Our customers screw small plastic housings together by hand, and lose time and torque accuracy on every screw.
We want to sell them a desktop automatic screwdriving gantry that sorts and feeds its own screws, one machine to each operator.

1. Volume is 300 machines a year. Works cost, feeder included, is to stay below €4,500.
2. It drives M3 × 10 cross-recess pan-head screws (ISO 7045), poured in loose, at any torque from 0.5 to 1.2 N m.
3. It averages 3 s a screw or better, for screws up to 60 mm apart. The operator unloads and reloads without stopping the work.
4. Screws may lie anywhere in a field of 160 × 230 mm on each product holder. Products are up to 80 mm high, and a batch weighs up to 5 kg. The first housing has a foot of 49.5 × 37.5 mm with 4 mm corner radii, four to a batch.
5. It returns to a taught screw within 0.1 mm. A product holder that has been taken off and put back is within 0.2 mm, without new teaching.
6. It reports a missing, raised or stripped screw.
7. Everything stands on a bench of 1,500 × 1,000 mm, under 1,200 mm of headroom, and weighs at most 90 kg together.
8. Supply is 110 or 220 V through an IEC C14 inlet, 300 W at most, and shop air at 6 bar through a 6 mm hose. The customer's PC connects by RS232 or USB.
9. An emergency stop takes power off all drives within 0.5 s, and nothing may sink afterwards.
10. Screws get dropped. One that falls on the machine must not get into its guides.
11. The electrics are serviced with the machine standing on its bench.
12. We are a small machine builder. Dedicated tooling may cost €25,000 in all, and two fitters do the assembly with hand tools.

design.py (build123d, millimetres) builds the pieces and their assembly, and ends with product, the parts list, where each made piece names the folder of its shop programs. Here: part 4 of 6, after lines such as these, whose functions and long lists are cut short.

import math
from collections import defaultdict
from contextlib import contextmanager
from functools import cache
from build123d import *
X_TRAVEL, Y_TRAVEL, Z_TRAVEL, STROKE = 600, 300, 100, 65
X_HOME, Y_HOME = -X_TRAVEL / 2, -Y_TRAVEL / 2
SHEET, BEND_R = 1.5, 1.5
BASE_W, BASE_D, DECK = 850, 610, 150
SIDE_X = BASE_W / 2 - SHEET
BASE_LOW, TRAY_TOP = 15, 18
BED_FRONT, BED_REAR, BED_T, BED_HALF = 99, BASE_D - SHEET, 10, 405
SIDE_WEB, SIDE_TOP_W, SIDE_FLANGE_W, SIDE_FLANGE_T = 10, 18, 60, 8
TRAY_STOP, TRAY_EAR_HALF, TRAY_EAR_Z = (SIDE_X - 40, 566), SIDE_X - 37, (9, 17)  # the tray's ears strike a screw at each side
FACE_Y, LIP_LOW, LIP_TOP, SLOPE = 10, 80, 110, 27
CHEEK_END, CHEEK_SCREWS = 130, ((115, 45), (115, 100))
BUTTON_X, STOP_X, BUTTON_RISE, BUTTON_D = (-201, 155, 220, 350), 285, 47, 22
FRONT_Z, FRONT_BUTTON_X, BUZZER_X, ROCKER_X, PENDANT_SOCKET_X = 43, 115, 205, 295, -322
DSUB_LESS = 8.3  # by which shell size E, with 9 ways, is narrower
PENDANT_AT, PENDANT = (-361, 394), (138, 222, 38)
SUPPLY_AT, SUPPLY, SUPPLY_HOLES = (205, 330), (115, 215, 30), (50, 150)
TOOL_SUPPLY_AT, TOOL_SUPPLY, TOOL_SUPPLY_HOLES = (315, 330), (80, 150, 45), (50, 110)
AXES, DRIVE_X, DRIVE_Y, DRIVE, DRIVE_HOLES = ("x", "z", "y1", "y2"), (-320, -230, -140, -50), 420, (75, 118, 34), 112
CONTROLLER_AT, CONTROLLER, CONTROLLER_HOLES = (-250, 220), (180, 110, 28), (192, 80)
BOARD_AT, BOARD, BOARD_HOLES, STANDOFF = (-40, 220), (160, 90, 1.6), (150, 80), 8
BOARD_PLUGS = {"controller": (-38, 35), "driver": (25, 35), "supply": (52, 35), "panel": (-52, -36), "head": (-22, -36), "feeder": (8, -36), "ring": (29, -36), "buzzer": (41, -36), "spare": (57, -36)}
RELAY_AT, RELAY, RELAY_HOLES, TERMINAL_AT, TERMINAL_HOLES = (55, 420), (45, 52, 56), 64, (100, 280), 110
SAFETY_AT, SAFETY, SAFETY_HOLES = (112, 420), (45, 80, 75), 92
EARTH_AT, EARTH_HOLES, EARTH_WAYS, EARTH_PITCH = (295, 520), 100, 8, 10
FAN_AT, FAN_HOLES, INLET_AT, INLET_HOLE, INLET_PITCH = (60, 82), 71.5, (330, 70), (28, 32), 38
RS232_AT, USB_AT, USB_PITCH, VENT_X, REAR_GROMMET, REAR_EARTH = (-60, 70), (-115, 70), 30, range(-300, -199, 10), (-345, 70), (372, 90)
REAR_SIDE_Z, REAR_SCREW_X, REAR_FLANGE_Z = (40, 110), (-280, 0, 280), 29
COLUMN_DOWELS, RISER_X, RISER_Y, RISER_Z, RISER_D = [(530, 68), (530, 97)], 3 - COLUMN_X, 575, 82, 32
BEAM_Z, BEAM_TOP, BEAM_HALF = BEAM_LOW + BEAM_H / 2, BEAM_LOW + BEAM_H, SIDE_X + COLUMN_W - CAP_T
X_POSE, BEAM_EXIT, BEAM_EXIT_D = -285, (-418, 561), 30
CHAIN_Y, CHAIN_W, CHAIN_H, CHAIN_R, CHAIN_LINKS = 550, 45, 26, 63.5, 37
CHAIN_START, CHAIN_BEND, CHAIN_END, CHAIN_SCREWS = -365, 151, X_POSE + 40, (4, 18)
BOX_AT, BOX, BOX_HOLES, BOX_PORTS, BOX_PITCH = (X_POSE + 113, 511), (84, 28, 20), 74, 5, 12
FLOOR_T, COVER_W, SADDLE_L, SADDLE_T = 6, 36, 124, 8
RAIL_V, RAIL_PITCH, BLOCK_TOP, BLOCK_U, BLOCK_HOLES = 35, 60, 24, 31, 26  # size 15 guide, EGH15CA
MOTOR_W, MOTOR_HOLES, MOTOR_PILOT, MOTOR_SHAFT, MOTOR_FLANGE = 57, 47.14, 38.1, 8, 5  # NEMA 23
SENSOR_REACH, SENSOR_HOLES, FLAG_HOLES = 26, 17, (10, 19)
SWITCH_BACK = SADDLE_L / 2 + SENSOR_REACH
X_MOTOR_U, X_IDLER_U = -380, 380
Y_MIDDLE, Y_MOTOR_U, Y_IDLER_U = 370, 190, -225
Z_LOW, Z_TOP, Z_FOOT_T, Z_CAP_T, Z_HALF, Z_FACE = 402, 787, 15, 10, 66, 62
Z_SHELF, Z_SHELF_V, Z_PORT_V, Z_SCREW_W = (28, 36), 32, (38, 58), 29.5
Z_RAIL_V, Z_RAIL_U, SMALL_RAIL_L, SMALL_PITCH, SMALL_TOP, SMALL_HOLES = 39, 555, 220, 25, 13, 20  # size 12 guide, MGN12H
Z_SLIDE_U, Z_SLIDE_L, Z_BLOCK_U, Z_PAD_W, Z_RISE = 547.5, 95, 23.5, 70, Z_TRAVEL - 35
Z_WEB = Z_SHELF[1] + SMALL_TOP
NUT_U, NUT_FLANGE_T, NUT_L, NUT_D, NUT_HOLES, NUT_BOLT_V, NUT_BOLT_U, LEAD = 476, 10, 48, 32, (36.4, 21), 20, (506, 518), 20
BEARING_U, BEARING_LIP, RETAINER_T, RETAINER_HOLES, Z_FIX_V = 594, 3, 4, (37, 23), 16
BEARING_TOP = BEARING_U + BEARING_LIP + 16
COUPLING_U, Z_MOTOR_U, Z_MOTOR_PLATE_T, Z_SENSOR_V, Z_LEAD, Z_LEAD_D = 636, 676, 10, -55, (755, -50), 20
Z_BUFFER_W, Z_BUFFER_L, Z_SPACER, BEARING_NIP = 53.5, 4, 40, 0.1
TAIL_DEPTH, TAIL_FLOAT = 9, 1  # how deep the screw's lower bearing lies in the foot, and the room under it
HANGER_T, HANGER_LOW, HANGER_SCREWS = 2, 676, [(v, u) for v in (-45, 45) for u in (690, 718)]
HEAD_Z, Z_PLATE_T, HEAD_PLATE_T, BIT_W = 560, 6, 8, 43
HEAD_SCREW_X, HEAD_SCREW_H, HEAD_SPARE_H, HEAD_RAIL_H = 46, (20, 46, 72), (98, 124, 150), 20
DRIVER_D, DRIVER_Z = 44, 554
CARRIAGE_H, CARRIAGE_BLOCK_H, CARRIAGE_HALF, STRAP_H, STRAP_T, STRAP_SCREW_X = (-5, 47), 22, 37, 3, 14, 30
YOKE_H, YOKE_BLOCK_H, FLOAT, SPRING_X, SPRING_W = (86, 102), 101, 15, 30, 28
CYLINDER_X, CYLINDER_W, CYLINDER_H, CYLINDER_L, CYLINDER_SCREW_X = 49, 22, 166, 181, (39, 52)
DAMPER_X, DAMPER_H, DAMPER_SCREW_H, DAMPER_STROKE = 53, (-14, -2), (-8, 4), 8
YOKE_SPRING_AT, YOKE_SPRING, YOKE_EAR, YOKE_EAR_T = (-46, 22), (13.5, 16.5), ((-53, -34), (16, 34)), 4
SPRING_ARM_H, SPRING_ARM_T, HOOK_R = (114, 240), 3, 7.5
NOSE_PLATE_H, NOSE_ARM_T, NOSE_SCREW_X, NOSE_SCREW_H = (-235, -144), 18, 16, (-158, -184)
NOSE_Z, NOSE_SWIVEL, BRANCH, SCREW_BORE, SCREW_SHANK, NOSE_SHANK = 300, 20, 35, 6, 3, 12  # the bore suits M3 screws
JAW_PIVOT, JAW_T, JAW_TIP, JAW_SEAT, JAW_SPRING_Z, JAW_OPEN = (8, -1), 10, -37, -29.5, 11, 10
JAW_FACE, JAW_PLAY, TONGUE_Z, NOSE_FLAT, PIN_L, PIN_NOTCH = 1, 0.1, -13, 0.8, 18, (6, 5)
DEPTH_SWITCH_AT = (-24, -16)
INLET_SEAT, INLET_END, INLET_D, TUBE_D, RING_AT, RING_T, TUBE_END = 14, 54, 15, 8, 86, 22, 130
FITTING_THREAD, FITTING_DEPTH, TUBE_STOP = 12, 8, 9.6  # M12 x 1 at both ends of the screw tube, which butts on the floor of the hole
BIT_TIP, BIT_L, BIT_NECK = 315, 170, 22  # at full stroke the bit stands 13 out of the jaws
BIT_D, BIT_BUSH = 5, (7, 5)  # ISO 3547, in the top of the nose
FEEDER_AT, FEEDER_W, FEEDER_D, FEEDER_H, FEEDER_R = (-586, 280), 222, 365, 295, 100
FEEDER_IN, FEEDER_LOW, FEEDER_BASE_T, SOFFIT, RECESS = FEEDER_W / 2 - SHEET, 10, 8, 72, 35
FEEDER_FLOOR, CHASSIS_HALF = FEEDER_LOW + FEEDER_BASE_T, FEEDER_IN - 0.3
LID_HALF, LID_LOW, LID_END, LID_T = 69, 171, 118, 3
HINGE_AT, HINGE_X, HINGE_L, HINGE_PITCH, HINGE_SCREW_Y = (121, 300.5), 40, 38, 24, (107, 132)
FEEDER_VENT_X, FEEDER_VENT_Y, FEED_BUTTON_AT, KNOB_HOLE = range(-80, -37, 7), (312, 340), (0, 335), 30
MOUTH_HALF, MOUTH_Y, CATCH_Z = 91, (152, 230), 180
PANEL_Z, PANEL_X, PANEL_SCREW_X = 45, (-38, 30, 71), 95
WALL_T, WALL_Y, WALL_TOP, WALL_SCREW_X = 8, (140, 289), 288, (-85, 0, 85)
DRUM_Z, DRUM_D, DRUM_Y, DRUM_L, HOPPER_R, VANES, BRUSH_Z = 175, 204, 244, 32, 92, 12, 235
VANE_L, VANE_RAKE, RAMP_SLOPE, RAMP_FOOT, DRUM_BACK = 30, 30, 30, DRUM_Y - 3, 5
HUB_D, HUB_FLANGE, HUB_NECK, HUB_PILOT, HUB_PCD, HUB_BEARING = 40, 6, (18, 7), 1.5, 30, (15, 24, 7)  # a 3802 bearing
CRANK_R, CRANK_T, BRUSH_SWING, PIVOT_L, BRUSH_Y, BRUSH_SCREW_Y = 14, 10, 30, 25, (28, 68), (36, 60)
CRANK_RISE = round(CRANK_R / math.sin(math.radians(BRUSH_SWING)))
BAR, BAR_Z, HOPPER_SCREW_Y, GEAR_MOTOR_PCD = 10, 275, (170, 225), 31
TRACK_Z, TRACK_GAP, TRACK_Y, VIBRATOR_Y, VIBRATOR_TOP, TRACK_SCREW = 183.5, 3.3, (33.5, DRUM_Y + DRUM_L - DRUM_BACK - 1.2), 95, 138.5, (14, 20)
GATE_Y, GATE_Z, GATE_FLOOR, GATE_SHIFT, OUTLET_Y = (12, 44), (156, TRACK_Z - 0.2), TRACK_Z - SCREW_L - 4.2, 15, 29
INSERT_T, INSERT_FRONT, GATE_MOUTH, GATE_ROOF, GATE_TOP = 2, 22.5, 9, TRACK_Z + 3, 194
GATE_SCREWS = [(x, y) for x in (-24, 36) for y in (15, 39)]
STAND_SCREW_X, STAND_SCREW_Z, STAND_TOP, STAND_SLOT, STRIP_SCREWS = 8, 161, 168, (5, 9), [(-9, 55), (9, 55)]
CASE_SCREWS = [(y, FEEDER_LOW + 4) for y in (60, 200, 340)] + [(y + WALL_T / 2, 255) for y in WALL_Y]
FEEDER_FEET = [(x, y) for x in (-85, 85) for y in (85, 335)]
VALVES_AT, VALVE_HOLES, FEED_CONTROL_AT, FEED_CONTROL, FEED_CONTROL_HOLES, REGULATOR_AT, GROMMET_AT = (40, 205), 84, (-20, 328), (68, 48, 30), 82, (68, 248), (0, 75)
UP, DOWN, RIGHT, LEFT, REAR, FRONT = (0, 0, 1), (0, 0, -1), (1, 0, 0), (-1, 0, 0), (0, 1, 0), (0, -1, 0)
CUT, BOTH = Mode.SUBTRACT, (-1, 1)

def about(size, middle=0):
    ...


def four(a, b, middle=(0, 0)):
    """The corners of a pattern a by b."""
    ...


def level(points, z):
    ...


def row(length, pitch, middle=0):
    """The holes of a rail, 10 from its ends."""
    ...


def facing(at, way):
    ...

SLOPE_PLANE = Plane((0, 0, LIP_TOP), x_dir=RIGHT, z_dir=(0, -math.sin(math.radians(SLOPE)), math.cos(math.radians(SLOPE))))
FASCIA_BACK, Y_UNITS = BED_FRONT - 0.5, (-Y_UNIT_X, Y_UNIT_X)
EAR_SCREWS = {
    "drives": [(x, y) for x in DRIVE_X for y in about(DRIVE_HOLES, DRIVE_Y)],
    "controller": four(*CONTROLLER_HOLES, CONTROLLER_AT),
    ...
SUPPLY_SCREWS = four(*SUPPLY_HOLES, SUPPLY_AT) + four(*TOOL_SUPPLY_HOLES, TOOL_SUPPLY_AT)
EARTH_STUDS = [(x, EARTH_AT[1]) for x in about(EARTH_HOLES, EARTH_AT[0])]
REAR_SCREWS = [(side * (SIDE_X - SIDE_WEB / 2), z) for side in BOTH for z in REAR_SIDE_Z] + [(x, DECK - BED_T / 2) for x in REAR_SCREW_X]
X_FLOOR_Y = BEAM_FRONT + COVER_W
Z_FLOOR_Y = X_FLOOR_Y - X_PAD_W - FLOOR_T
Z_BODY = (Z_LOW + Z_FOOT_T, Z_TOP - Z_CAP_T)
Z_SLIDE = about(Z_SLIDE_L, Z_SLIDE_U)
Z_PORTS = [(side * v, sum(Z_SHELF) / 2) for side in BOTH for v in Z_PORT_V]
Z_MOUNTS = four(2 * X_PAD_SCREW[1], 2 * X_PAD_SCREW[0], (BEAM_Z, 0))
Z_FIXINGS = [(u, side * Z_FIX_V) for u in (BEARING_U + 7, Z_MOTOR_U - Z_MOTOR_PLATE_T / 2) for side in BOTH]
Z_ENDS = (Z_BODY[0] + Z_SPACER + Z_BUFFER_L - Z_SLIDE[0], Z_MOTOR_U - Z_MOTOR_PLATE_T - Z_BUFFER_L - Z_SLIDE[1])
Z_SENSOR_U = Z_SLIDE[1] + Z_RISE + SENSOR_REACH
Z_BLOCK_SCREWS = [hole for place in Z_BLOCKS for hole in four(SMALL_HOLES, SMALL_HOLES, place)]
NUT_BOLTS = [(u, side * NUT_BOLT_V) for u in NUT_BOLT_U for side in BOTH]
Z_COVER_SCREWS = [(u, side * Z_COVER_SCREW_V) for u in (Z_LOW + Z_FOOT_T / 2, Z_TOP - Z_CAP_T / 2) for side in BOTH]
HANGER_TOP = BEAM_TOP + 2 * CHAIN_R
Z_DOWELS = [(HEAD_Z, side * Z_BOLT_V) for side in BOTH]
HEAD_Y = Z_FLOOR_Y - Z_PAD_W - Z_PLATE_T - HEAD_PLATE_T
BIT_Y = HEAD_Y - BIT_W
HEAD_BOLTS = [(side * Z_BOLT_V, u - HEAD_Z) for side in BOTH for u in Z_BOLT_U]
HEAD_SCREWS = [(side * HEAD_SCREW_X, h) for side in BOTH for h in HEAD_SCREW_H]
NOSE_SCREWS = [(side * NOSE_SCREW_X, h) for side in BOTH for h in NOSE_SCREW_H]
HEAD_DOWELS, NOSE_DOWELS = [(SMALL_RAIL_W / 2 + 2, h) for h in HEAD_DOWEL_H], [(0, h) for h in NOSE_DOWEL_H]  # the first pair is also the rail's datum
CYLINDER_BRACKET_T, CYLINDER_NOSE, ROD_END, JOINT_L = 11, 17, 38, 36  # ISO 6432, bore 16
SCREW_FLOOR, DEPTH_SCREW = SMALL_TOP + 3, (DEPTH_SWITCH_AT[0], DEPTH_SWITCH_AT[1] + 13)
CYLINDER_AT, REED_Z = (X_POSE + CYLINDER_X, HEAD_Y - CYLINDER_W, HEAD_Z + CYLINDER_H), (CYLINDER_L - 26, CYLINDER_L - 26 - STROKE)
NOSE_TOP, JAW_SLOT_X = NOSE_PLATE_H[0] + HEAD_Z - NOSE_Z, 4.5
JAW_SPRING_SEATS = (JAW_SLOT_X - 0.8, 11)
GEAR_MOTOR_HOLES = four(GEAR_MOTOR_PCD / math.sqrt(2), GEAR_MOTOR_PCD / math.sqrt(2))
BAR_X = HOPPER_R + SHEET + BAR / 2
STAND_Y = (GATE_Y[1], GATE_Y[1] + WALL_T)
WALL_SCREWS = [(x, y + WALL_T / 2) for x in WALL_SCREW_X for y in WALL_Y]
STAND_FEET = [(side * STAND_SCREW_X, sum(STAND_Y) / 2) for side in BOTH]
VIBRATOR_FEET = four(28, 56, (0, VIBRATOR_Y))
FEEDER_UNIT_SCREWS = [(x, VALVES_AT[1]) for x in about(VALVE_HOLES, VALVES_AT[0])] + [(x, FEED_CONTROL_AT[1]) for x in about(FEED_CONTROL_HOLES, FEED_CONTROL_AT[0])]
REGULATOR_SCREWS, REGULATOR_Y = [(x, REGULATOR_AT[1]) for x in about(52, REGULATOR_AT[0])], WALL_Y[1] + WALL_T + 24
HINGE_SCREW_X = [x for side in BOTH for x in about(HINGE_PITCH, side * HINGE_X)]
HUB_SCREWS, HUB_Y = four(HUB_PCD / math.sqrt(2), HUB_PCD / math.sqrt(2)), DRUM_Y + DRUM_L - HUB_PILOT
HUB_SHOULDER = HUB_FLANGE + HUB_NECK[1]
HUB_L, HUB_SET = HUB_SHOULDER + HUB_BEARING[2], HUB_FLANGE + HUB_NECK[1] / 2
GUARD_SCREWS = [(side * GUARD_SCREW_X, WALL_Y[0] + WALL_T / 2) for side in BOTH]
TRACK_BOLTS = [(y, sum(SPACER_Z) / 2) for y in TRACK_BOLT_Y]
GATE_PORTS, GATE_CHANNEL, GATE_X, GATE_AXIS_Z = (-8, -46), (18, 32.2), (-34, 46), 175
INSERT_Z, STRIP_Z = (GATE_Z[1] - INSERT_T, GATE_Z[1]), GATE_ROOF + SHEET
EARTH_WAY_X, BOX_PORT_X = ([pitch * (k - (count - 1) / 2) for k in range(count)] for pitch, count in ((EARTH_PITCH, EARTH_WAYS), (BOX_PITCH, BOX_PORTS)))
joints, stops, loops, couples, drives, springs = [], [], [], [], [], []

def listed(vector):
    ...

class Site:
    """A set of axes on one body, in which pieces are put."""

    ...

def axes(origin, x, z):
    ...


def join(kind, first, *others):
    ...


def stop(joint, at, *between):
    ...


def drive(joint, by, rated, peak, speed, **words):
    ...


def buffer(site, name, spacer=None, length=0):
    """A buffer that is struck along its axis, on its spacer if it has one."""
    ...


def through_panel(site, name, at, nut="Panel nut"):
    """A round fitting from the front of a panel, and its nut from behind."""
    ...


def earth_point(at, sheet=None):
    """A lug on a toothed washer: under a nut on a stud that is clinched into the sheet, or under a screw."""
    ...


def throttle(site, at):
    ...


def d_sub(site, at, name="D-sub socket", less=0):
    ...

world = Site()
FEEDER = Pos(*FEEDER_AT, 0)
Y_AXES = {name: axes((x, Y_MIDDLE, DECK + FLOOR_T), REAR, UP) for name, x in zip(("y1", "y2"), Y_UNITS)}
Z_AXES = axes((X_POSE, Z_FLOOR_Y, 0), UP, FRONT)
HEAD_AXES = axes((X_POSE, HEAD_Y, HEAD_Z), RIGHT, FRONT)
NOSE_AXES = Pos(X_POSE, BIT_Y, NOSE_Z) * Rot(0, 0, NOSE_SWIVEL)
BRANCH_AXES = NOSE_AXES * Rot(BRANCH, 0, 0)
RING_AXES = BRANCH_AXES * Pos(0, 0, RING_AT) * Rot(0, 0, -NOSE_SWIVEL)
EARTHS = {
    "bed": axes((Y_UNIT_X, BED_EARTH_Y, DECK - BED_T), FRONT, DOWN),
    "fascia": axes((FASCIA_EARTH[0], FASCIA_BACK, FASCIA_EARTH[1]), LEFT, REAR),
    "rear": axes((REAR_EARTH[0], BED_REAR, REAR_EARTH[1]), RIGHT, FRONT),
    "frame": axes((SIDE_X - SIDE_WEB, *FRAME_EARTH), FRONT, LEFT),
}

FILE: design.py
def build_z_unit():
    site = Site(Z_AXES, "x")
    slide, line = site.on("z"), site.on(axes=axes((0, 0, Z_SCREW_W), REAR, RIGHT))
    shaft, shelf, top, shoulder = line.on("z screw"), Z_SHELF[1], Z_WEB + SADDLE_T, BEARING_U + BEARING_LIP
    with site.group("Z unit"):
        join("snap", site.put("Z body"), site.put("Z grommet", facing((*Z_LEAD, -FLOOR_T), DOWN), way=DOWN, travel=15))
        guides = [site.step([site.copy("Small rail", Pos(Z_RAIL_U, side * Z_RAIL_V, shelf)), *[slide.copy("Small block", Pos(u, side * Z_RAIL_V, shelf)) for u in about(2 * Z_BLOCK_U, Z_SLIDE_U)]]) for side in BOTH]
        site.screw_rails(3, 10, [(u, side * Z_RAIL_V, shelf + 3.5) for u in row(SMALL_RAIL_L, SMALL_PITCH, Z_RAIL_U) for side in BOTH], lambda u, v, w: abs(u - Z_SLIDE_U) < 50,
                         {copy: (way * 55, 0, 0) for guide in guides for copy, way in zip(guide[1:], BOTH)})
        with site.group("ball screw in its bearings"):
            spindle, nut = site.step([shaft.copy("Ball screw"), slide.copy("Ball nut", Pos(NUT_U, 0, Z_SCREW_W))])
            slide.put("Nut block", Pos(NUT_U + NUT_FLANGE_T, 0, 0), way=RIGHT, travel=180)
            slide.screw("Cap", 4, 16, [(NUT_U, v, w) for v, w in four(*NUT_HOLES, (0, Z_SCREW_W))], LEFT)
            site.put("Bearing block", Pos(BEARING_U, 0, 0), way=RIGHT, travel=70)
            for z in (shoulder, shoulder + 8):
                join("press", spindle, line.unit({"Thrust bearing inner": "z screw", "Thrust bearing outer": None}, Pos(0, 0, z))[0])
            site.put("Bearing retainer", Pos(BEARING_TOP, 0, Z_SCREW_W), way=RIGHT)
            site.screw("Cap", 3, 10, [(BEARING_TOP + RETAINER_T, v, w) for v, w in four(*RETAINER_HOLES, (0, Z_SCREW_W))], RIGHT)
            shaft.put("Locknut", Pos(0, 0, BEARING_TOP))
            coupling = shaft.put("Coupling", Pos(0, 0, COUPLING_U), travel=30)
        with site.group("Z motor on its plate", RIGHT, 140):
            site.put("Z motor plate", Pos(Z_MOTOR_U, 0, 0))
            upper = buffer(site.on(axes=axes((Z_MOTOR_U - Z_MOTOR_PLATE_T, 0, Z_BUFFER_W), REAR, LEFT)), "Small buffer")
            stepper = line.unit({"Z stepper": None, "Z stepper rotor": "z screw"}, Pos(0, 0, Z_MOTOR_U) * Rot(180, 0, 0))
            site.screw("Cap", 4, 14, [(Z_MOTOR_U + MOTOR_FLANGE, v, w) for v, w in four(MOTOR_HOLES, MOTOR_HOLES, (0, Z_SCREW_W))], RIGHT)
        join("clamp", coupling, spindle, stepper[1])
        site.screw("Countersunk", 4, 12, level(Z_FIXINGS, -FLOOR_T), DOWN)
        site.put("Home switch", Pos(Z_SENSOR_U, Z_SENSOR_V, shelf), way=RIGHT, travel=120)
        site.screw("Button", 3, 8, [(u, Z_SENSOR_V, shelf + 3) for u in about(SENSOR_HOLES, Z_SENSOR_U)])
        tail = line.unit({"Tail bearing inner": "z screw", "Tail bearing outer": None}, Pos(0, 0, Z_BODY[0] - TAIL_DEPTH), DOWN, 20)
        join("press", spindle, tail[0])
        with site.group("Z foot with its buffer", LEFT, 60):
            site.put("Z foot", Pos(Z_LOW, 0, 0))  # the tail bearing floats in it
            lower = buffer(site.on(axes=axes((Z_BODY[0], 0, Z_BUFFER_W), REAR, RIGHT)), "Small buffer", "Z spacer", Z_SPACER)
        site.screw("Cap", 4, 18, [(Z_LOW + 4.4, v, w) for v, w in Z_PORTS], LEFT)
        slider = slide.put("Z slide")
        slide.screw("Cap", 3, 8, level(Z_BLOCK_SCREWS, top - 3))
        slide.screw("Cap", 4, 10, level(NUT_BOLTS, top - 4.4))
        join("press", slider, *slide.put("Dowel 4x12", *[Pos(u, v, Z_PAD_W - 6.5) for u, v in Z_DOWELS], travel=20))
    site.screw("Cap", 5, 14, level(Z_MOUNTS, 0), travel=90)  # the unit hangs on its dowels meanwhile
    slide.put("Home flag", Pos(Z_SLIDE[1], Z_SENSOR_V, top) * Rot(0, 0, 180), way=UP, travel=30)
    slide.screw("Button", 3, 6, [(Z_SLIDE[1] + SHEET, Z_SENSOR_V + v, top - SADDLE_T / 2) for v in FLAG_HOLES], RIGHT)
    site.put("Z cap", Pos(Z_BODY[1], 0, 0), way=RIGHT, travel=20)
    site.screw("Cap", 4, 12, [(Z_TOP - 4.4, v, w) for v, w in Z_PORTS], RIGHT)
    site.put("Z cover", Pos(0, 0, Z_FACE - 2))
    site.screw("Button", 3, 8, level(Z_COVER_SCREWS, Z_FACE))
    carriage = Site(Pos(X_POSE, Z_FLOOR_Y + FLOOR_T, 0), "x")
    carriage.put("Chain hanger", way=REAR)
    carriage.screw("Cap", 4, 8, [(v, HANGER_T, u) for v, u in HANGER_SCREWS], REAR)
    world.put("Drag chain", Pos(0, CHAIN_Y, 0), way=REAR, travel=90)
    world.screw("Button", 4, 8, [(CHAIN_START + x, CHAIN_Y, BEAM_TOP + 3) for x in CHAIN_SCREWS])
    world.on("x").screw("Button", 4, 10, [(CHAIN_END + x, CHAIN_Y, HANGER_TOP + 3) for x in CHAIN_SCREWS])
    world.on("x").put("Nut M4", *[Pos(CHAIN_END + x, CHAIN_Y, HANGER_TOP - HANGER_T - 3.2) for x in CHAIN_SCREWS], way=DOWN, travel=10)
    box = world.on("x", Pos(*BOX_AT, HANGER_TOP))
    box.put("Sensor box")
    box.screw("Button", 4, 10, [(x, 0, 3) for x in about(BOX_HOLES)])
    box.put("Nut M4", *[Pos(x, 0, -HANGER_T - 3.2) for x in about(BOX_HOLES)], way=DOWN, travel=10)
    box.put("Sensor plug", *[Pos(x, 0, BOX[2]) for x in BOX_PORT_X], travel=15)
    site.joint("z", "slide", (Z_SLIDE_U, 0, Z_WEB), RIGHT, Z_ENDS)
    site.joint("z screw", "hinge", (BEARING_TOP - 8, 0, Z_SCREW_W), RIGHT)
    for end, bumper in zip(Z_ENDS, (lower, upper)):
        stop("z", end, slider, bumper)
    couples.append({"follows": "z screw", "drive": "z", "ratio": -360 / LEAD, "between": [spindle, nut], "unit": True})
    drive("z", stepper, 180, 340, 400, brake=True)  # 1.2 N m holding through a 20 mm lead at 90%


def build_nose():
    nose, branch = Site(NOSE_AXES, "z"), Site(BRANCH_AXES, "z")
    with nose.group("nose", path=[[0, 0, -32], [0, -80, 0]]):
        body = nose.put("Nose")
        join("press", body, nose.put("Bit bush", Pos(0, 0, NOSE_TOP + NOSE_ARM_T - BIT_BUSH[1]), travel=10))
        for name, side in (("right jaw", 1), ("left jaw", -1)):
            half, (floor, seat_x) = nose.on(axes=Rot(0, 0, 90 - 90 * side)), JAW_SPRING_SEATS
            spring = half.put("Jaw spring", facing((floor, 0, JAW_SPRING_Z), RIGHT), way=RIGHT, travel=20)
            jaw = half.on(name).put("Jaw", way=RIGHT, travel=20)
            join("press", body, nose.put("Jaw pin", facing((side * JAW_PIVOT[0], -PIN_L / 2, JAW_PIVOT[1]), REAR), way=REAR, travel=25))
            half.joint(name, "hinge", (JAW_PIVOT[0], 0, JAW_PIVOT[1]), FRONT, (0, JAW_OPEN))
            springs.append({"copy": spring, "from": ["z", half.point(floor, 0, JAW_SPRING_Z)], "to": [name, half.point(seat_x, 0, JAW_SPRING_Z)]})
            for end in (0, JAW_OPEN):
                stop(name, end, jaw, body)
        join("glue", body, branch.put("Inlet", travel=25))  # retaining compound
        fitting = branch.put("Tube fitting", Pos(0, 0, INLET_END), travel=15)
    Site(HEAD_AXES, "z").screw("Set", 5, 10, [(NOSE_SHANK / 2 - NOSE_FLAT + 10, NOSE_PLATE_H[0] + NOSE_ARM_T / 2, BIT_W)], RIGHT)
    tube = branch.put("Sensor tube", Pos(0, 0, INLET_END - TUBE_STOP), travel=35)  # the last length of the screw tube, which is in one piece
    bush, ring = Site(RING_AXES, "z").unit({"Sensor bush": None, "Ring sensor": None}, travel=55)
    join("press", tube, fitting, bush)  # pushed in; the fitting's collet and seal grip it all round


def build_head():
    site = Site(HEAD_AXES, "z")
    yoke, carriage, back = site.on("stroke"), site.on("float"), -HEAD_PLATE_T - Z_PLATE_T
    with site.group("Z plate with its bracket"):
        site.put("Z plate", Pos(0, 0, back))
        site.put("Damper bracket", Pos(DAMPER_X, 0, 0))
        site.screw("Countersunk", 4, 12, [(DAMPER_X, h, back) for h in DAMPER_SCREW_H], DOWN)
    site.screw("Cap", 5, 12, level(HEAD_BOLTS, -HEAD_PLATE_T))
    with site.group("head plate with its slides"):
        plate = site.put("Head plate")
        join("press", plate, *site.put("Dowel 4x16", *[Pos(x, h, back + 0.5) for x, h in HEAD_DOWELS], travel=20))
        join("press", plate, *site.put("Dowel 4x12", *[Pos(x, h, -HEAD_PLATE_T) for x, h in NOSE_DOWELS], travel=20))
        guide = site.step([holder.copy(name, Pos(0, h, 0) * Rot(0, 0, 90)) for holder, name, h in ((site, "Small rail", HEAD_RAIL_H), (yoke, "Small block", YOKE_BLOCK_H), (carriage, "Small block", CARRIAGE_BLOCK_H))])
        site.screw_rails(3, 10, [(0, h, 3.5) for h in row(SMALL_RAIL_L, SMALL_PITCH, HEAD_RAIL_H)], lambda x, h, w: h > 0, {guide[1]: (0, -116, 0), guide[2]: (0, -87, 0)})
        site.put("Depth switch", Pos(*DEPTH_SWITCH_AT, 0))
        site.screw("Cap", 3, 12, [(*DEPTH_SCREW, 7.5)])
        cradle = carriage.put("Driver carriage")
        carriage.screw("Cap", 3, 6, level(four(SMALL_HOLES, SMALL_HOLES, (0, CARRIAGE_BLOCK_H)), SCREW_FLOOR))
        pusher = yoke.put("Yoke")
        yoke.screw("Cap", 3, 6, level(four(SMALL_HOLES, SMALL_HOLES, (0, YOKE_BLOCK_H)), SCREW_FLOOR))
        for x in about(2 * SPRING_X):
            spring = carriage.put("Float spring", facing((x, CARRIAGE_H[1], SPRING_W), REAR))
            springs.append({"copy": spring, "from": ["float", site.point(x, CARRIAGE_H[1], SPRING_W)], "to": ["stroke", site.point(x, YOKE_H[0], SPRING_W)]})
        posts = carriage.put("Spring post", *[facing((x, YOKE_H[1], SPRING_W), REAR) for x in about(2 * SPRING_X)], way=REAR, travel=75)
        (x, w), under = YOKE_SPRING_AT, SPRING_ARM_H[1] - SPRING_ARM_T
        site.put("Spring arm")
        site.screw("Cap", 5, 12, [(-HEAD_SCREW_X, h, SPRING_ARM_T) for h in HEAD_SPARE_H[1:]])
        lifter = site.put("Yoke spring", facing((x, under, w), FRONT))  # holds the driver up when there is no air
        springs.append({"copy": lifter, "from": ["z", site.point(x, under, w)], "to": ["stroke", site.point(x, YOKE_H[1], w)]})
        barrel = Site(Pos(*CYLINDER_AT), "z")
        with barrel.group("cylinder on its bracket", UP, 80):
            site.put("Cylinder bracket", Pos(0, CYLINDER_H, 0))
            cylinder = barrel.unit({"Cylinder": None, "Piston rod": "stroke"})
            barrel.put("Cylinder nut", Pos(0, 0, -CYLINDER_NOSE), way=DOWN, travel=40)
            barrel.on("stroke").put("Thin nut M6", Pos(0, 0, YOKE_H[1] - CYLINDER_H + JOINT_L), way=DOWN, travel=20)
            barrel.on("stroke").put("Floating joint", Pos(0, 0, YOKE_H[1] - CYLINDER_H), way=DOWN, travel=20)
            for z in (10, CYLINDER_L - 7):
                throttle(barrel, axes((0, -10, z), RIGHT, FRONT))
            join("clamp", cylinder[0], *barrel.put("Reed switch", *[Pos(0, 0, z) for z in REED_Z], way=REAR, travel=30))
        site.screw("Cap", 4, 16, [(x, CYLINDER_H - CYLINDER_BRACKET_T / 2, -HEAD_PLATE_T) for x in CYLINDER_SCREW_X], DOWN)
    site.screw("Cap", 5, 14, level(HEAD_SCREWS, 0))
    upright = site.on(axes=facing((DAMPER_X, DAMPER_H[0], CYLINDER_W), REAR))
    damper = upright.step([upright.copy("Damper"), upright.copy("Damper plunger", body="damper")], path=[[0, 0, 42], [0, -60, 0]])
    upright.put("Thin nut M10", Pos(0, 0, -5), way=DOWN, travel=30)
    upright.put("Thin nut M10", Pos(0, 0, DAMPER_H[1] - DAMPER_H[0]), travel=35)
    site.put("Nose bracket")
    site.screw("Cap", 4, 10, level(NOSE_SCREWS, 3.6))
    tool = Site(Pos(X_POSE, BIT_Y, DRIVER_Z), "float")
    parts = {f"Driver {part}": None for part in ("body", "lever", "collar", "gearcase", "torque ring", "cord guard")}
    driver = tool.unit({**parts, "Driver spindle": "spindle"}, way=FRONT)
    join("clamp", driver[0], carriage.put("Driver strap", Pos(0, STRAP_H, BIT_W)), cradle)
    carriage.screw("Cap", 4, 16, [(side * STRAP_SCREW_X, STRAP_H, BIT_W + 6.5) for side in BOTH])
    join("snap", driver[-1], tool.on("spindle").put("Bit", Pos(0, 0, BIT_TIP - DRIVER_Z), way=DOWN, travel=162))  # a sprung sleeve locks the chuck's ball in the groove
    build_nose()
    site.joint("stroke", "slide", (0, YOKE_BLOCK_H, SMALL_TOP), REAR, (-STROKE, 0))
    yoke.joint("float", "slide", (0, CARRIAGE_BLOCK_H, SMALL_TOP), REAR, (0, FLOAT))
    site.joint("damper", "slide", (DAMPER_X, 0, CYLINDER_W), REAR, (-DAMPER_STROKE, 0))
    tool.joint("spindle", "hinge", (0, 0, -60), DOWN)
    stop("stroke", 0, *cylinder)
    stop("stroke", -STROKE, pusher, damper[1])  # the damper's own stop ends the stroke, and its thread sets it
    stop("damper", -DAMPER_STROKE, *damper)
    stop("float", 0, posts[0], pusher)
    stop("float", FLOAT, cradle, pusher)
    drive("stroke", cylinder, 100, 120, 300)  # 16 mm bore at 5 and 6 bar
    drive("spindle", (driver[0], driver[-1]), 0.4, 2, 6000)  # 55 W give 0.4 N m at full speed; the clutch opens at up to 2


def build_electrics():
    tray, under = world.on(axes=Pos(0, 0, TRAY_TOP)), -SHEET
    with world.group("tray with the electrics", REAR, 520):  # a drawer; the leads to the frame have loops long enough for it
        sheet = tray.put("Tray")
        join("press", sheet, *tray.put("Standoff", *[Pos(x, y, under) for x, y in four(*BOARD_HOLES, BOARD_AT)], way=DOWN, travel=15))
        for points, out in ((level(sum(EAR_SCREWS.values(), []), under), DOWN), ([(x, BED_REAR - SHEET, REAR_FLANGE_Z - TRAY_TOP) for x in REAR_SCREW_X], FRONT)):
            join("press", sheet, *tray.put("Clinch nut", *[facing(at, out) for at in points], way=out, travel=10))
        for name, at in (("Supply", SUPPLY_AT), ("Driver supply", TOOL_SUPPLY_AT), ("Controller", CONTROLLER_AT), ("Stop relay", RELAY_AT), ("Safety relay", SAFETY_AT), ("Terminal strip", TERMINAL_AT)):
            tray.put(name, Pos(*at, 0), travel=20)
        tray.put("Stepper drive", *[Pos(x, DRIVE_Y, 0) for x in DRIVE_X])
        tray.screw("Button", 3, 6, level(SUPPLY_SCREWS, under), DOWN)
        tray.screw("Button", 3, 6, level(sum(EAR_SCREWS.values(), []), 3))
        tray.put("Interface board", Pos(*BOARD_AT, STANDOFF + under), travel=20)
        tray.screw("Button", 3, 6, level(four(*BOARD_HOLES, BOARD_AT), STANDOFF + under + BOARD[2]))
        join("press", sheet, *tray.put("Earth stud", *[Pos(x, y, under) for x, y in EARTH_STUDS], way=DOWN, travel=15))
        tray.put("Toothed washer", *[Pos(x, y, 0) for x, y in EARTH_STUDS], travel=20)
        tray.put("Earth bar", Pos(*EARTH_AT, 0.5), travel=20)
        tray.put("Nut M4", *[Pos(x, y, 3.5) for x, y in EARTH_STUDS], travel=20)
    world.screw("Cap", 5, 12, [(side * TRAY_STOP[0], TRAY_STOP[1], TRAY_TOP + SIDE_FLANGE_T) for side in BOTH])  # they stop the drawer on its way out
    on_front = lambda x: axes((x, FACE_Y, FRONT_Z), RIGHT, FRONT)
    with world.group("fascia with its switches", FRONT, 140):
        panel = world.put("Fascia")
        for x, way in ((-BASE_W / 2, LEFT), (SIDE_X, RIGHT)):
            join("weld", panel, world.put("Fascia cheek", Pos(x, 0, 0), way=way, travel=20))  # TIG, ground flush
        for name, x in [*[("Button", x) for x in BUTTON_X], ("Stop button", STOP_X)]:
            through_panel(world, name, SLOPE_PLANE.location * Pos(x, BUTTON_RISE, 0))
        through_panel(world, "Button", on_front(FRONT_BUTTON_X))
        through_panel(world, "Buzzer", on_front(BUZZER_X))
        join("snap", panel, world.unit({"Rocker frame": None, "Rocker": None}, on_front(ROCKER_X), FRONT, 30)[0])
        socket = d_sub(world, on_front(PENDANT_SOCKET_X))
        earth_point(EARTHS["fascia"], panel)
    for side in BOTH:
        world.screw("Button", 4, 10, [(side * BASE_W / 2, y, z) for y, z in CHEEK_SCREWS], (side, 0, 0))
    on_rear = lambda x, z: axes((x, BASE_D, z), LEFT, REAR)
    with world.group("rear panel", REAR, 50):
        panel = world.put("Rear panel", Pos(0, BED_REAR, 0))
        join("snap", panel, world.put("Grommet", on_rear(*REAR_GROMMET), way=REAR, travel=15))
        world.put("Fan", on_rear(*FAN_AT) * Pos(0, 0, -SHEET), way=FRONT, travel=20)
        world.screw("Button", 4, 10, [(x, BASE_D, z) for x, z in four(FAN_HOLES, FAN_HOLES, FAN_AT)], REAR)
        for name, (x, z), pitch in (("Mains inlet", INLET_AT, INLET_PITCH), ("USB socket", USB_AT, USB_PITCH)):
            world.put(name, on_rear(x, z), way=FRONT, travel=20)
            world.screw("Button", 3, 6, [(ear, BASE_D, z) for ear in about(pitch, x)], REAR)
        d_sub(world, on_rear(*RS232_AT), "RS232 socket", DSUB_LESS)
        earth_point(EARTHS["rear"], panel)
    world.screw("Button", 4, 10, [(x, BASE_D, z) for x, z in REAR_SCREWS], REAR)
    world.screw("Button", 3, 5, [(x, BASE_D, REAR_FLANGE_Z) for x in REAR_SCREW_X], REAR)
    join("press", socket, world.put("D-sub plug", on_front(PENDANT_SOCKET_X), way=FRONT, travel=20))  # pushed on and held by its thumb screws
    join("rests", world.unit({"Pendant": None, "Pendant screen": None}, Pos(*PENDANT_AT, DECK), LEFT, 180)[0], "Bed-1")


def gear_motor(site, kind, name, at, way, flat):
    """A gear motor behind a feeder wall, whose shaft points along way."""
    mount = site.on(axes=axes(at, flat, way))
    motor = mount.unit({kind: None, f"{kind} shaft": name}, way=DOWN, travel=25)
    site.screw("Button", 3, 12, [(x, at[1] + way[1] * WALL_T, at[2] + z) for x, z in GEAR_MOTOR_HOLES], way)
    return motor


def build_feeder():
    site = Site(FEEDER)
    on_panel = lambda x: axes((x, RECESS, PANEL_Z), RIGHT, FRONT)
    with site.group("feeder", LEFT, 100):
        site.put("Feeder base", Pos(0, 0, FEEDER_LOW))
        site.put("Feeder foot", *[Pos(x, y, FEEDER_LOW) for x, y in FEEDER_FEET], way=DOWN, travel=15)
        for name, at in (("Valve bank", VALVES_AT), ("Feeder controller", FEED_CONTROL_AT), ("Vibrator", (0, VIBRATOR_Y))):
            site.put(name, Pos(*at, FEEDER_FLOOR), travel=20)
        site.screw("Cap", 4, 10, level(FEEDER_UNIT_SCREWS, FEEDER_FLOOR + 3))
        with site.group("drum and hopper between their walls", UP, 300):
            site.put("Drum wall", Pos(0, WALL_Y[1], 0))
            drum_motor = gear_motor(site, "Drum motor", "drum", (0, WALL_Y[1] + WALL_T, DRUM_Z), FRONT, RIGHT)
            site.put("Regulator", Pos(REGULATOR_AT[0], REGULATOR_Y, REGULATOR_AT[1]), way=REAR, travel=20)
            site.screw("Cap", 4, 10, [(x, WALL_Y[1] + WALL_T + 3, z) for x, z in REGULATOR_SCREWS], REAR)
            hub = site.on("drum", axes((0, HUB_Y, DRUM_Z), RIGHT, REAR))
            with hub.group("drum hub with its bearing", DOWN, 30):
                join("press", hub.put("Drum hub"), hub.unit({"Drum bearing inner": None, "Drum bearing outer": "frame"}, Pos(0, 0, HUB_SHOULDER), travel=15)[0])
            hub.screw("Set", 4, 6, [(2.5 + 6, 0, HUB_SET)], RIGHT)
            site.on("drum").put("Drum", axes((0, DRUM_Y + DRUM_L, DRUM_Z), RIGHT, FRONT), way=FRONT, travel=30)
            hub.screw("Countersunk", 3, 8, level(HUB_SCREWS, HUB_PILOT - DRUM_BACK), DOWN)
            with site.group("hopper on its bars", FRONT, 60):
                trough = site.put("Hopper", Pos(0, 0, DRUM_Z))
                join("weld", trough, site.put("Hopper ramp", Pos(0, RAMP_FOOT, DRUM_Z - HOPPER_R) * Rot(-RAMP_SLOPE, 0, 0) * Rot(0, 0, 180), travel=210))  # TIG
                for side in BOTH:
                    site.put("Hopper bar", Pos(side * BAR_X, 0, BAR_Z), way=(side, 0, 0), travel=20)
                    site.screw("Button", 3, 8, [(side * HOPPER_R, y, BAR_Z) for y in HOPPER_SCREW_Y], (-side, 0, 0))
            site.put("Hopper wall", Pos(0, WALL_Y[0], 0), way=FRONT, travel=20)
            for y, out in ((WALL_Y[0], FRONT), (WALL_Y[1] + WALL_T, REAR)):
                site.screw("Cap", 4, 16, [(side * BAR_X, y, BAR_Z) for side in BOTH], out)
        site.screw("Cap", 4, 16, level(WALL_SCREWS + VIBRATOR_FEET, FEEDER_LOW), DOWN)
        with site.group("track", FRONT, 260):
            site.put("Track spacer")
            for name, way in (("Right track", RIGHT), ("Left track", LEFT)):
                site.put(name, way=way, travel=20)
            site.screw("Cap", 3, 10, [(TRACK_GAP / 2 + SHEET, y, z) for y, z in TRACK_BOLTS], RIGHT)
            site.put("Nut M3", *[facing((-TRACK_GAP / 2 - SHEET, y, z), LEFT) for y, z in TRACK_BOLTS], way=LEFT, travel=10)
        site.screw("Button", 4, 8, level(four(2 * TRACK_SCREW[0], 2 * TRACK_SCREW[1], (0, VIBRATOR_Y)), VIBRATOR_TOP + SHEET))
        brush_motor = gear_motor(site, "Gear motor", "crank", (0, WALL_Y[0], BRUSH_Z + CRANK_RISE), REAR, DOWN)
        crank = site.on("crank", Pos(0, WALL_Y[0] + WALL_T + 2.5, BRUSH_Z + CRANK_RISE))
        with crank.group("crank with its pin", path=[[0, 14, 0], [0, 0, 50]]):
            join("press", crank.put("Brush crank"), crank.put("Dowel 6x14", facing((0, 3, CRANK_R), REAR), way=REAR, travel=15))
            crank.screw("Set", 4, 6, [(0, CRANK_T / 2, -8.5)], DOWN)  # tightened once it is on the shaft
        arm = site.on("brush", Pos(0, WALL_Y[0] + WALL_T + 0.3, BRUSH_Z))
        with arm.group("brush on its arm", path=[[0, 21, 0], [0, 0, 110]]):
            arm.put("Brush arm")
            arm.put("Brush", way=DOWN, travel=20)
            arm.screw("Cap", 3, 14, [(0, y, -11) for y in BRUSH_SCREW_Y])
        site.put("Brush pivot", facing((0, WALL_Y[0] + WALL_T + PIVOT_L, BRUSH_Z), REAR), way=REAR, travel=40)
        site.put("Crank guard")
        site.screw("Button", 3, 6, level(GUARD_SCREWS, WALL_TOP + SHEET))
        with site.group("escapement", FRONT, 170):
            site.put("Gate housing")
            site.put("Tube fitting", facing((GATE_SHIFT, OUTLET_Y, GATE_Z[0]), DOWN), way=DOWN, travel=15)
            site.on("gate").put("Gate slide")
            site.on("gate").put("Thin nut M4", facing((-20, sum(GATE_CHANNEL) / 2, GATE_AXIS_Z), LEFT), travel=30)
            barrel = site.on(axes=axes((GATE_X[0], sum(GATE_CHANNEL) / 2, GATE_AXIS_Z), REAR, RIGHT))
            gate_cylinder = barrel.unit({"Gate cylinder": None, "Gate piston": "gate"}, way=DOWN, travel=30)
            barrel.put("Air fitting", *[facing((6, 0, z), RIGHT) for z in GATE_PORTS], way=RIGHT, travel=10)
            site.put("Gate insert", way=REAR, travel=30)
            site.put("Gate stand", way=REAR, travel=20)
            site.put("Washer M4", *[facing((side * STAND_SCREW_X, STAND_Y[1], STAND_SCREW_Z), REAR) for side in BOTH], way=REAR, travel=10)
            site.screw("Cap", 4, 16, [(side * STAND_SCREW_X, STAND_Y[1] + 0.8, STAND_SCREW_Z) for side in BOTH], REAR)
            with site.group("gate cover with its strip", UP, 20):
                site.put("Gate cover")
                site.put("Hold-down", Pos(0, 0, STRIP_Z), way=DOWN, travel=10)
                site.screw("Button", 3, 6, level(STRIP_SCREWS, GATE_ROOF), DOWN)
            site.screw("Cap", 3, 18, level(GATE_SCREWS, GATE_TOP))
            site.put("Gate sensor", Pos(0, OUTLET_Y, GATE_ROOF), travel=15)  # sees the head of a screw that is home in the notch
            site.put("Sensor nut", Pos(0, OUTLET_Y, GATE_TOP), travel=35)
            throttle(site, Pos(GATE_SHIFT, OUTLET_Y, GATE_TOP))  # sets the speed of the blown screw
        site.screw("Cap", 4, 16, level(STAND_FEET, FEEDER_LOW), DOWN)
        with site.group("feeder panel", FRONT, 60):
            site.put("Feeder panel")
            socket = d_sub(site, on_panel(PANEL_X[0]))
            through_panel(site, "Air inlet", on_panel(PANEL_X[1]), "Air inlet nut")
            through_panel(site, "Fuse holder", on_panel(PANEL_X[2]))
        site.screw("Button", 3, 8, [(side * PANEL_SCREW_X, RECESS, FEEDER_LOW + 4) for side in BOTH], FRONT)
        with site.group("feeder case", UP, 320):
            hood = site.put("Feeder hood")
            for x, way in ((-FEEDER_W / 2, LEFT), (FEEDER_IN, RIGHT)):
                join("weld", hood, site.put("Feeder side", Pos(x, 0, 0), way=way, travel=20))  # TIG, ground flush
            join("snap", hood, site.put("Grommet", facing((GROMMET_AT[0], FEEDER_D, GROMMET_AT[1]), REAR), way=REAR, travel=15))
            through_panel(site, "Button", Pos(*FEED_BUTTON_AT, FEEDER_H))  # blows one screw by hand
            site.put("Lid catch", facing((0, 0, CATCH_Z), FRONT), way=FRONT, travel=15)  # a knob in the lid's notch; its weight keeps the lid shut
            site.put("Nut M3", facing((0, SHEET, CATCH_Z), REAR), way=REAR, travel=10)
            with site.group("lid on its hinges", (0, -0.7071, 0.7071), 40):
                lid = site.on("lid").put("Feeder lid")
                for x in about(2 * HINGE_X):
                    site.unit({"Hinge leaf": None, "Hinge lid leaf": "lid"}, Pos(x, *HINGE_AT), travel=20)
                site.on("lid").screw("Button", 3, 8, [(x, HINGE_SCREW_Y[0], FEEDER_H + LID_T + SHEET) for x in HINGE_SCREW_X])
                site.on("lid").put("Nut M3", *[Pos(x, HINGE_SCREW_Y[0], FEEDER_H - 2.4) for x in HINGE_SCREW_X], way=DOWN, travel=10)
            site.screw("Button", 3, 6, [(x, HINGE_SCREW_Y[1], FEEDER_H + SHEET) for x in HINGE_SCREW_X])
            site.put("Nut M3", *[Pos(x, HINGE_SCREW_Y[1], FEEDER_H - SHEET - 2.4) for x in HINGE_SCREW_X], way=DOWN, travel=10)
        for side in BOTH:
            site.screw("Button", 3, 8, [(side * FEEDER_W / 2, y, z) for y, z in CASE_SCREWS], (side, 0, 0))
        join("press", socket, site.put("Feeder plug", on_panel(PANEL_X[0]), way=FRONT, travel=20))  # pushed on and held by its thumb screws
    site.joint("drum", "hinge", (0, WALL_Y[1], DRUM_Z), REAR)
    site.joint("crank", "hinge", (0, WALL_Y[0], BRUSH_Z + CRANK_RISE), REAR)
    site.joint("brush", "hinge", (0, WALL_Y[0] + WALL_T + PIVOT_L / 2, BRUSH_Z), REAR, about(2 * BRUSH_SWING))
    loops.append({"between": ["brush", "crank"], "type": "slot", "at": crank.point(0, CRANK_T + 4, CRANK_R), "axis": list(REAR), "along": list(UP)})
    site.joint("gate", "slide", (0, sum(GATE_CHANNEL) / 2, GATE_AXIS_Z), RIGHT, (0, GATE_SHIFT))
    site.joint("lid", "hinge", (0, *HINGE_AT), LEFT, (0, 170), holds_by="hand")
    stop("lid", 0, lid, hood)
    for end in (0, GATE_SHIFT):
        stop("gate", end, *gate_cylinder)
    drive("drum", drum_motor, 1, 2.5, 30)  # at 5 rpm the vanes let their screws fall on the wings
    drive("crank", brush_motor, 1, 2.5, 120)
    drive("gate", gate_cylinder, 39, 47, 300)  # 10 mm bore at 5 and 6 bar


# ---------------------------------------------------------------- cables and air lines

cables = []
SHEATH, GREY, GREEN, CLEAR_TUBE = "black rubber", "grey plastic", "green plastic", "clear"
CHAIN_LOW = BEAM_TOP + CHAIN_H / 2


def headings(points):
    return [(Vector(b) - Vector(a)).normalized() for a, b in zip(points, points[1:])]


def hanging(**runs):
    """A free length through the points of one body after another; it passes each in the direction of its neighbours."""
    marks = [(body, at) for body, points in runs.items() for at in points]
    ways = headings([at for _, at in marks])
    return [[body, listed(at), listed((ways[max(k - 1, 0)] + ways[min(k, len(ways) - 1)]).normalized())] for k, (body, at) in enumerate(marks)]


def laid(d, *corners, body="frame"):
    """Straight runs, with a bend of 3.5 diameters at each corner."""
    ways = headings(corners)
    through = [(corners[0], ways[0])]
    for corner, before, after in zip(corners[1:], ways, ways[1:]):
        reach = 3.5 * d * math.tan(math.radians(before.get_angle(after)) / 2)
        through += [(Vector(corner) - before * reach, before), (Vector(corner) + after * reach, after)]
    return [[body, listed(at), listed(way)] for at, way in [*through, (corners[-1], ways[-1])]]

def through_chain(y, z):
    """From the fixed end of the drag chain to its moving end, in the lane y, z."""
    r, middle = CHAIN_R - z, CHAIN_LOW + CHAIN_R
    marks = [("frame", CHAIN_START, middle - r, RIGHT), ("frame", CHAIN_BEND, middle - r, RIGHT), ("frame", CHAIN_BEND + r, middle, UP), ("frame", CHAIN_BEND, middle + r, LEFT), ("x", CHAIN_END, middle + r, LEFT)]
    return [[body, [x, CHAIN_Y + y, height], list(way)] for body, x, height, way in marks]


def cable(d, finish, *lengths):
    cables.append({"d": d, "finish": finish, "through": sum(lengths, [])})


def lead(d, *corners, finish=GREY):
    cable(d, finish, laid(d, *corners))


def above(at, z):
    return (at[0], at[1], z)


def shifted(points, x=0, y=0, z=0):
    return [(a + x, b + y, c + z) for a, b, c in points]


def jumper(d, a, b, z, finish=GREY):
    """From one terminal up to the height z, across, and down to another."""
    lead(d, a, above(a, z), above(b, z), b, finish=finish)


def plug_of(at, size, count, k, floor=TRAY_TOP):
    """The top of one plug of a cased unit."""
    return (at[0] + (k - (count - 1) / 2) * (size[0] - 4) / count, at[1] + size[1] / 2 - 8, floor + size[2] + 8)


def control_plug(k):
    return plug_of(CONTROLLER_AT, CONTROLLER, 8, k)


def relay_plug(k):
    return plug_of(RELAY_AT, RELAY, 4, k)


def safety_plug(k):
    return plug_of(SAFETY_AT, SAFETY, 4, k)


def earth_wire(k, side, *corners):
    """To a way of its own in the earth bar, from the front or from the rear."""
    x, y, z = EARTH_AT[0] + EARTH_WAY_X[k], EARTH_AT[1], TRAY_TOP + 7.5
    lead(3, *corners, (x, y + 30 * side, z), (x, y, z), finish=GREEN)


def box_plug(k):
    return (BOX_AT[0] + BOX_PORT_X[k], BOX_AT[1], HANGER_TOP + BOX[2] + 22)


def supply_terminal(k, at=SUPPLY_AT, size=SUPPLY):
    return (at[0] + 9.5 * (k - (size[0] // 13 - 1) / 2), at[1] + size[1] / 2 - 8, TRAY_TOP + 20.5)


def tool_terminal(k):
    return supply_terminal(k, TOOL_SUPPLY_AT, TOOL_SUPPLY)


def strip_way(k):
    return (TERMINAL_AT[0], TERMINAL_AT[1] + 9.8 * (k - 4.5), TRAY_TOP + 6)


def drive_plug(axis, y):
    return (DRIVE_X[AXES.index(axis)] + DRIVE[0] / 2 - 6, DRIVE_Y + y, TRAY_TOP + 27)


def board_plug(name, x=0):
    return (BOARD_AT[0] + BOARD_PLUGS[name][0] + x, BOARD_AT[1] + BOARD_PLUGS[name][1], TRAY_TOP + STANDOFF - SHEET + BOARD[2])


def panel_way(k):
    """One of the eight ways of the board's panel plug."""
    return board_plug("panel", 2.5 * (k - 3.5))


def wire_base():
    """What stays inside the base"""
    (x, _), inlet, rocker = INLET_AT, BASE_D - 30, FACE_Y + 22
    bed, fascia, stud, member = (Site(at).point(0, -14, 3) for at in EARTHS.values())
    lead(6, (x, inlet, 76), (x, 540, 76), (385, 490, 76), (385, 130, 76), (ROCKER_X + 8, 75, FRONT_Z), (ROCKER_X + 8, rocker, FRONT_Z), finish=SHEATH)
    lead(6, (ROCKER_X - 8, rocker, FRONT_Z), (ROCKER_X - 8, 80, FRONT_Z), (278, 140, 85), above(supply_terminal(7), 85), supply_terminal(7), finish=SHEATH)
    earth_wire(7, 1, (x, inlet, 60), (x, 560, 60))
    earth_wire(6, 1, stud, above(stud, 40), (340, 585, 30))
    earth_wire(5, 1, member, above(member, 60), (330, 572, 45))
    earth_wire(4, -1, fascia, above(fascia, 98), (370, 160, 98), (370, 440, 98))
    earth_wire(3, -1, tool_terminal(2), above(tool_terminal(2), 68), (295, 440, 68))
    earth_wire(2, -1, supply_terminal(5), above(supply_terminal(5), 62), (260, 460, 62))
    earth_wire(0, -1, bed, (240, bed[1], bed[2]), (250, 475, 60))
    jumper(5, supply_terminal(6), relay_plug(3), 112, SHEATH)
    jumper(5, relay_plug(3), tool_terminal(0), 120, SHEATH)
    jumper(6, supply_terminal(0), strip_way(9), 72)
    jumper(6, strip_way(8), relay_plug(0), 106)
    jumper(4, strip_way(0), control_plug(7), 76)
    jumper(4, strip_way(1), board_plug("supply", -4), 64)
    jumper(4, strip_way(6), safety_plug(1), 118)
    jumper(4, safety_plug(1), board_plug("supply", 4), 124)
    jumper(3, safety_plug(0), relay_plug(2), 116)
    lead(4, strip_way(7), above(strip_way(7), 52), (84, 350, 52), (84, 480, 52), (FAN_AT[0] + 30, 540, 52), (FAN_AT[0] + 30, BED_REAR - 25, 52))
    jumper(8, control_plug(6), board_plug("controller"), 88)
    jumper(4, tool_terminal(3), board_plug("driver"), 95)
    for k, axis in enumerate(AXES):
        jumper(5, relay_plug(1), drive_plug(axis, 15), 126 - 7 * k)
        jumper(4, control_plug(k), drive_plug(axis, -26), 70 + 5 * k)
    for axis, x, z in zip(Y_AXES, Y_UNITS, (122, 117)):
        lead(6, drive_plug(axis, 32), above(drive_plug(axis, 32), 88), (x, 500, 88), (x, Y_MIDDLE + Y_MOTOR_U - MOTOR_W / 2, 88))
        jumper(3, (x - RAIL_V, Y_MIDDLE + Y_HOME - SWITCH_BACK, DECK + FLOOR_T), control_plug(AXES.index(axis)), z)
    under = lambda x, depth: tuple(SLOPE_PLANE.from_local_coords((x, BUTTON_RISE, -depth)))
    for k, x in enumerate(BUTTON_X):
        corner, plug = under(x, 50 + 5 * k), panel_way(k)
        lead(3, under(x, 32), corner, above(plug, corner[2]), plug)
    for x, depth, plug, z in ((FRONT_BUTTON_X, 32, safety_plug(2), 114), (BUZZER_X, 26, board_plug("buzzer"), 50)):
        lead(3, (x, FACE_Y + depth, FRONT_Z), (x, 110, FRONT_Z), (x, 160, z - 3), above(plug, z), plug)
    lead(4, under(STOP_X, 44), under(STOP_X, 62), (150, 200, 118), above(safety_plug(3), 118), safety_plug(3))
    jumper(3, safety_plug(0), panel_way(4), 134)
    jumper(3, relay_plug(2), panel_way(5), 130)
    lead(6, (PENDANT_SOCKET_X, FACE_Y + 12, FRONT_Z), (PENDANT_SOCKET_X, 70, FRONT_Z), (PENDANT_SOCKET_X, 140, 80), above(control_plug(4), 80), control_plug(4))
    for (x, z), depth in ((RS232_AT, 12), (USB_AT, 28)):
        lead(4, (x, BASE_D - depth, z), (x, 540, z), (x, 490, 96), above(control_plug(5), 96), control_plug(5))


def riser(start, z, a, b):
    """From a terminal, at the height z, to the foot of the left column; a and b give the lane in its holes"""
    return [start, above(start, z), (-372, 495 + a, z), (-372, RISER_Y + a, RISER_Z + b), (RISER_X + b, RISER_Y + a, RISER_Z + b)]


def to_carriage(d, start, z, a, b, lane):
    """Up the column, out of the top of the beam, and through the drag chain."""
    x, y, height = BEAM_EXIT[0] + b - 2, BEAM_EXIT[1] + a, CHAIN_LOW + lane[1]
    return laid(d, *riser(start, z, a, b), (RISER_X + b, RISER_Y + a, 520), (x, y, 586), (x, y, height), (CHAIN_START - 8, CHAIN_Y + lane[0], height))[:-1] + through_chain(*lane)


def wire_bridge():
    switch_x, switch_z = X_HOME - SWITCH_BACK, BEAM_Z + RAIL_V
    lead(6, *riser(drive_plug("x", 32), 80, 2, -6), (RISER_X - 6, RISER_Y + 2, BEAM_Z), (X_MOTOR_U - MOTOR_W / 2, RISER_Y + 2, BEAM_Z))
    lead(3, *riser(control_plug(0), 100, 7.5, -3.5), (RISER_X - 3.5, RISER_Y + 7.5, switch_z), (switch_x, RISER_Y + 7.5, switch_z), (switch_x, X_FLOOR_Y, switch_z))
    hole_x, back = X_POSE - Z_LEAD[1], Z_FLOOR_Y + FLOOR_T
    connector, tie_x = (-132, 534, 794), (-166, -178)
    inward, outward, lower = (shifted([(x, 0, z) for x in xs], *connector) for xs, z in (((-56, -40, -24, 0), 0), ((0, 24, 40), 0), ((-24, -40, -56), -14)))
    cable(6, SHEATH, to_carriage(6, drive_plug("z", 32), 87, 1.5, 5, (-5, -3.5)), hanging(x=[(-288, 545, 749), (-318, 538, 772), (-284, 534, 794), *inward]))
    cable(6, SHEATH, hanging(x=[*outward, (-70, 544, 793), (-60, 562, 786), (-78, 574, 778), (-112, 554, 776), *lower, (-228, 520, 766)]),
          laid(6, (hole_x - 3, back + 3, Z_LEAD[0] - 2), (hole_x - 3, back - 24, Z_LEAD[0] - 2), (X_POSE + MOTOR_W / 2, back - 24, 722), body="x"))
    Site(facing(connector, RIGHT), "x").put("Motor connector", way=DOWN, travel=20)
    for x in tie_x:
        Site(axes((x, connector[1], connector[2] - 7), REAR, RIGHT), "x").put("Loom tie", in_place="tied")
    z, gland = HANGER_TOP + 11, BOX_AT[0] - BOX[0] / 2 + 10
    cable(7, SHEATH, to_carriage(7, board_plug("head"), 108, 7, 3, (11, -2)), laid(7, (-258, CHAIN_Y + 11, z), (-292, CHAIN_Y + 11, z), (-292, BOX_AT[1], z), (gland, BOX_AT[1], z), body="x"))
    jumper(3, board_plug("head", -7.5), control_plug(1), 104)  # the Z home switch's core of that cable
    into_z = lambda k, x, z: [box_plug(k), above(box_plug(k), 793 + 4 * k), (hole_x + x, 502, 793 + 4 * k), (hole_x + x, 502, Z_LEAD[0] + z), (hole_x + x, back - 22, Z_LEAD[0] + z)]
    switch = (X_POSE - Z_SENSOR_V, Z_FLOOR_Y - Z_SHELF[1], Z_SENSOR_U)
    cable(3, SHEATH, laid(3, *into_z(0, 4, 0), (switch[0], back - 22, switch[2]), switch, body="x"))
    cable(3, SHEATH, laid(3, *into_z(1, 0, 4), (X_POSE + 24.5, back - 26, Z_LEAD[0] + 7), body="x"))
    from_box = lambda k: [box_plug(k), above(box_plug(k), 788), (box_plug(k)[0] - 14, BOX_AT[1] - 4 * k + 12, 802), (-240, BOX_AT[1] - 4 * k + 12, 803), (-254 - 4 * k, 480, 799)]
    for k, top in enumerate(REED_Z):
        x, y, z = CYLINDER_AT[0], CYLINDER_AT[1] + 12.5, CYLINDER_AT[2] + top - 11
        down = [(x, y + 14, z - 40), (x, y + 6, z - 18)] if k == 0 else [(x, y + 8, z - 14)]
        cable(3, SHEATH, hanging(x=from_box(2 + k), z=[(-246 - 4 * k, 430, 797), *down, (x, y, z)]))
    x, y, z = X_POSE + DEPTH_SWITCH_AT[0], HEAD_Y - 4, HEAD_Z + DEPTH_SWITCH_AT[1] + 22
    cable(3, GREY, hanging(x=from_box(4), z=[(-278, 432, 800), (-294, 402, 780), (x + 7, y, 740), (x + 6, y, z + 60), (x, y, z + 20), (x, y, z)]))

    wrap = [(-300, 546, 750), (-345, 535, 748), (-392, 522, 742), (-432, 515, 764), (-446, 510, 812), (-427, 495, 865), (-398, 480, 895), (-368, 465, 910)]
    cable(17, SHEATH, hanging(x=wrap))  # spiral wrap
    guard = (X_POSE, BIT_Y, DRIVER_Z + 294)
    cord = hanging(x=[*shifted(wrap[:5], y=-4), (-430, 503, 872), (-418, 490, 940)], float=[(-403, 440, 981), (-356, 388, 946), (-311, 362, 897), (X_POSE - 4, BIT_Y, 865), guard])
    cable(8, SHEATH, to_carriage(8, tool_terminal(5), 94, -6, 0, (-13, 0)), cord)
    ports = [(CYLINDER_AT[0], CYLINDER_AT[1] - 17.5, CYLINDER_AT[2] + z + 16) for z in (10, CYLINDER_L - 7)]
    to_ports = ([(-318, 430, 898), (-273, 390, 862), (-243, 363, 810), above(ports[0], 775), ports[0]], [(-326, 432, 943), (-282, 397, 961), (-248, 368, 955), above(ports[1], 932), ports[1]])
    for k, (finish, end) in enumerate(zip((SHEATH, CLEAR_TUBE), to_ports)):
        x = 7 * k - 3.5
        inside = [(7, 190 + 12 * k, 29), (x - 28, 190 + 12 * k, 29), (x - 28, 240, 40), (x - 16, 280, 62), (x, 335, GROMMET_AT[1]), (x, FEEDER_D + 8, GROMMET_AT[1])]
        outside = [(-582, 700, 84), (-535, 720, 150), (-482, 690, 250), (-476, 630, 325), (-477, 575, 385), (-477, 556, 460), (-479, 556, 559), (-470, 556, 620), (-428, 553, 648), (-388, 547, 634)]
        cable(6, CLEAR_TUBE, laid(6, *shifted(inside, *FEEDER_AT)), hanging(frame=shifted(outside, y=8 * k)), through_chain(8 * k - 3, 4), hanging(x=shifted(wrap[:-1], y=4, z=x)))
        cable(6, finish, hanging(x=shifted(wrap[-2:], y=4, z=x), z=end))
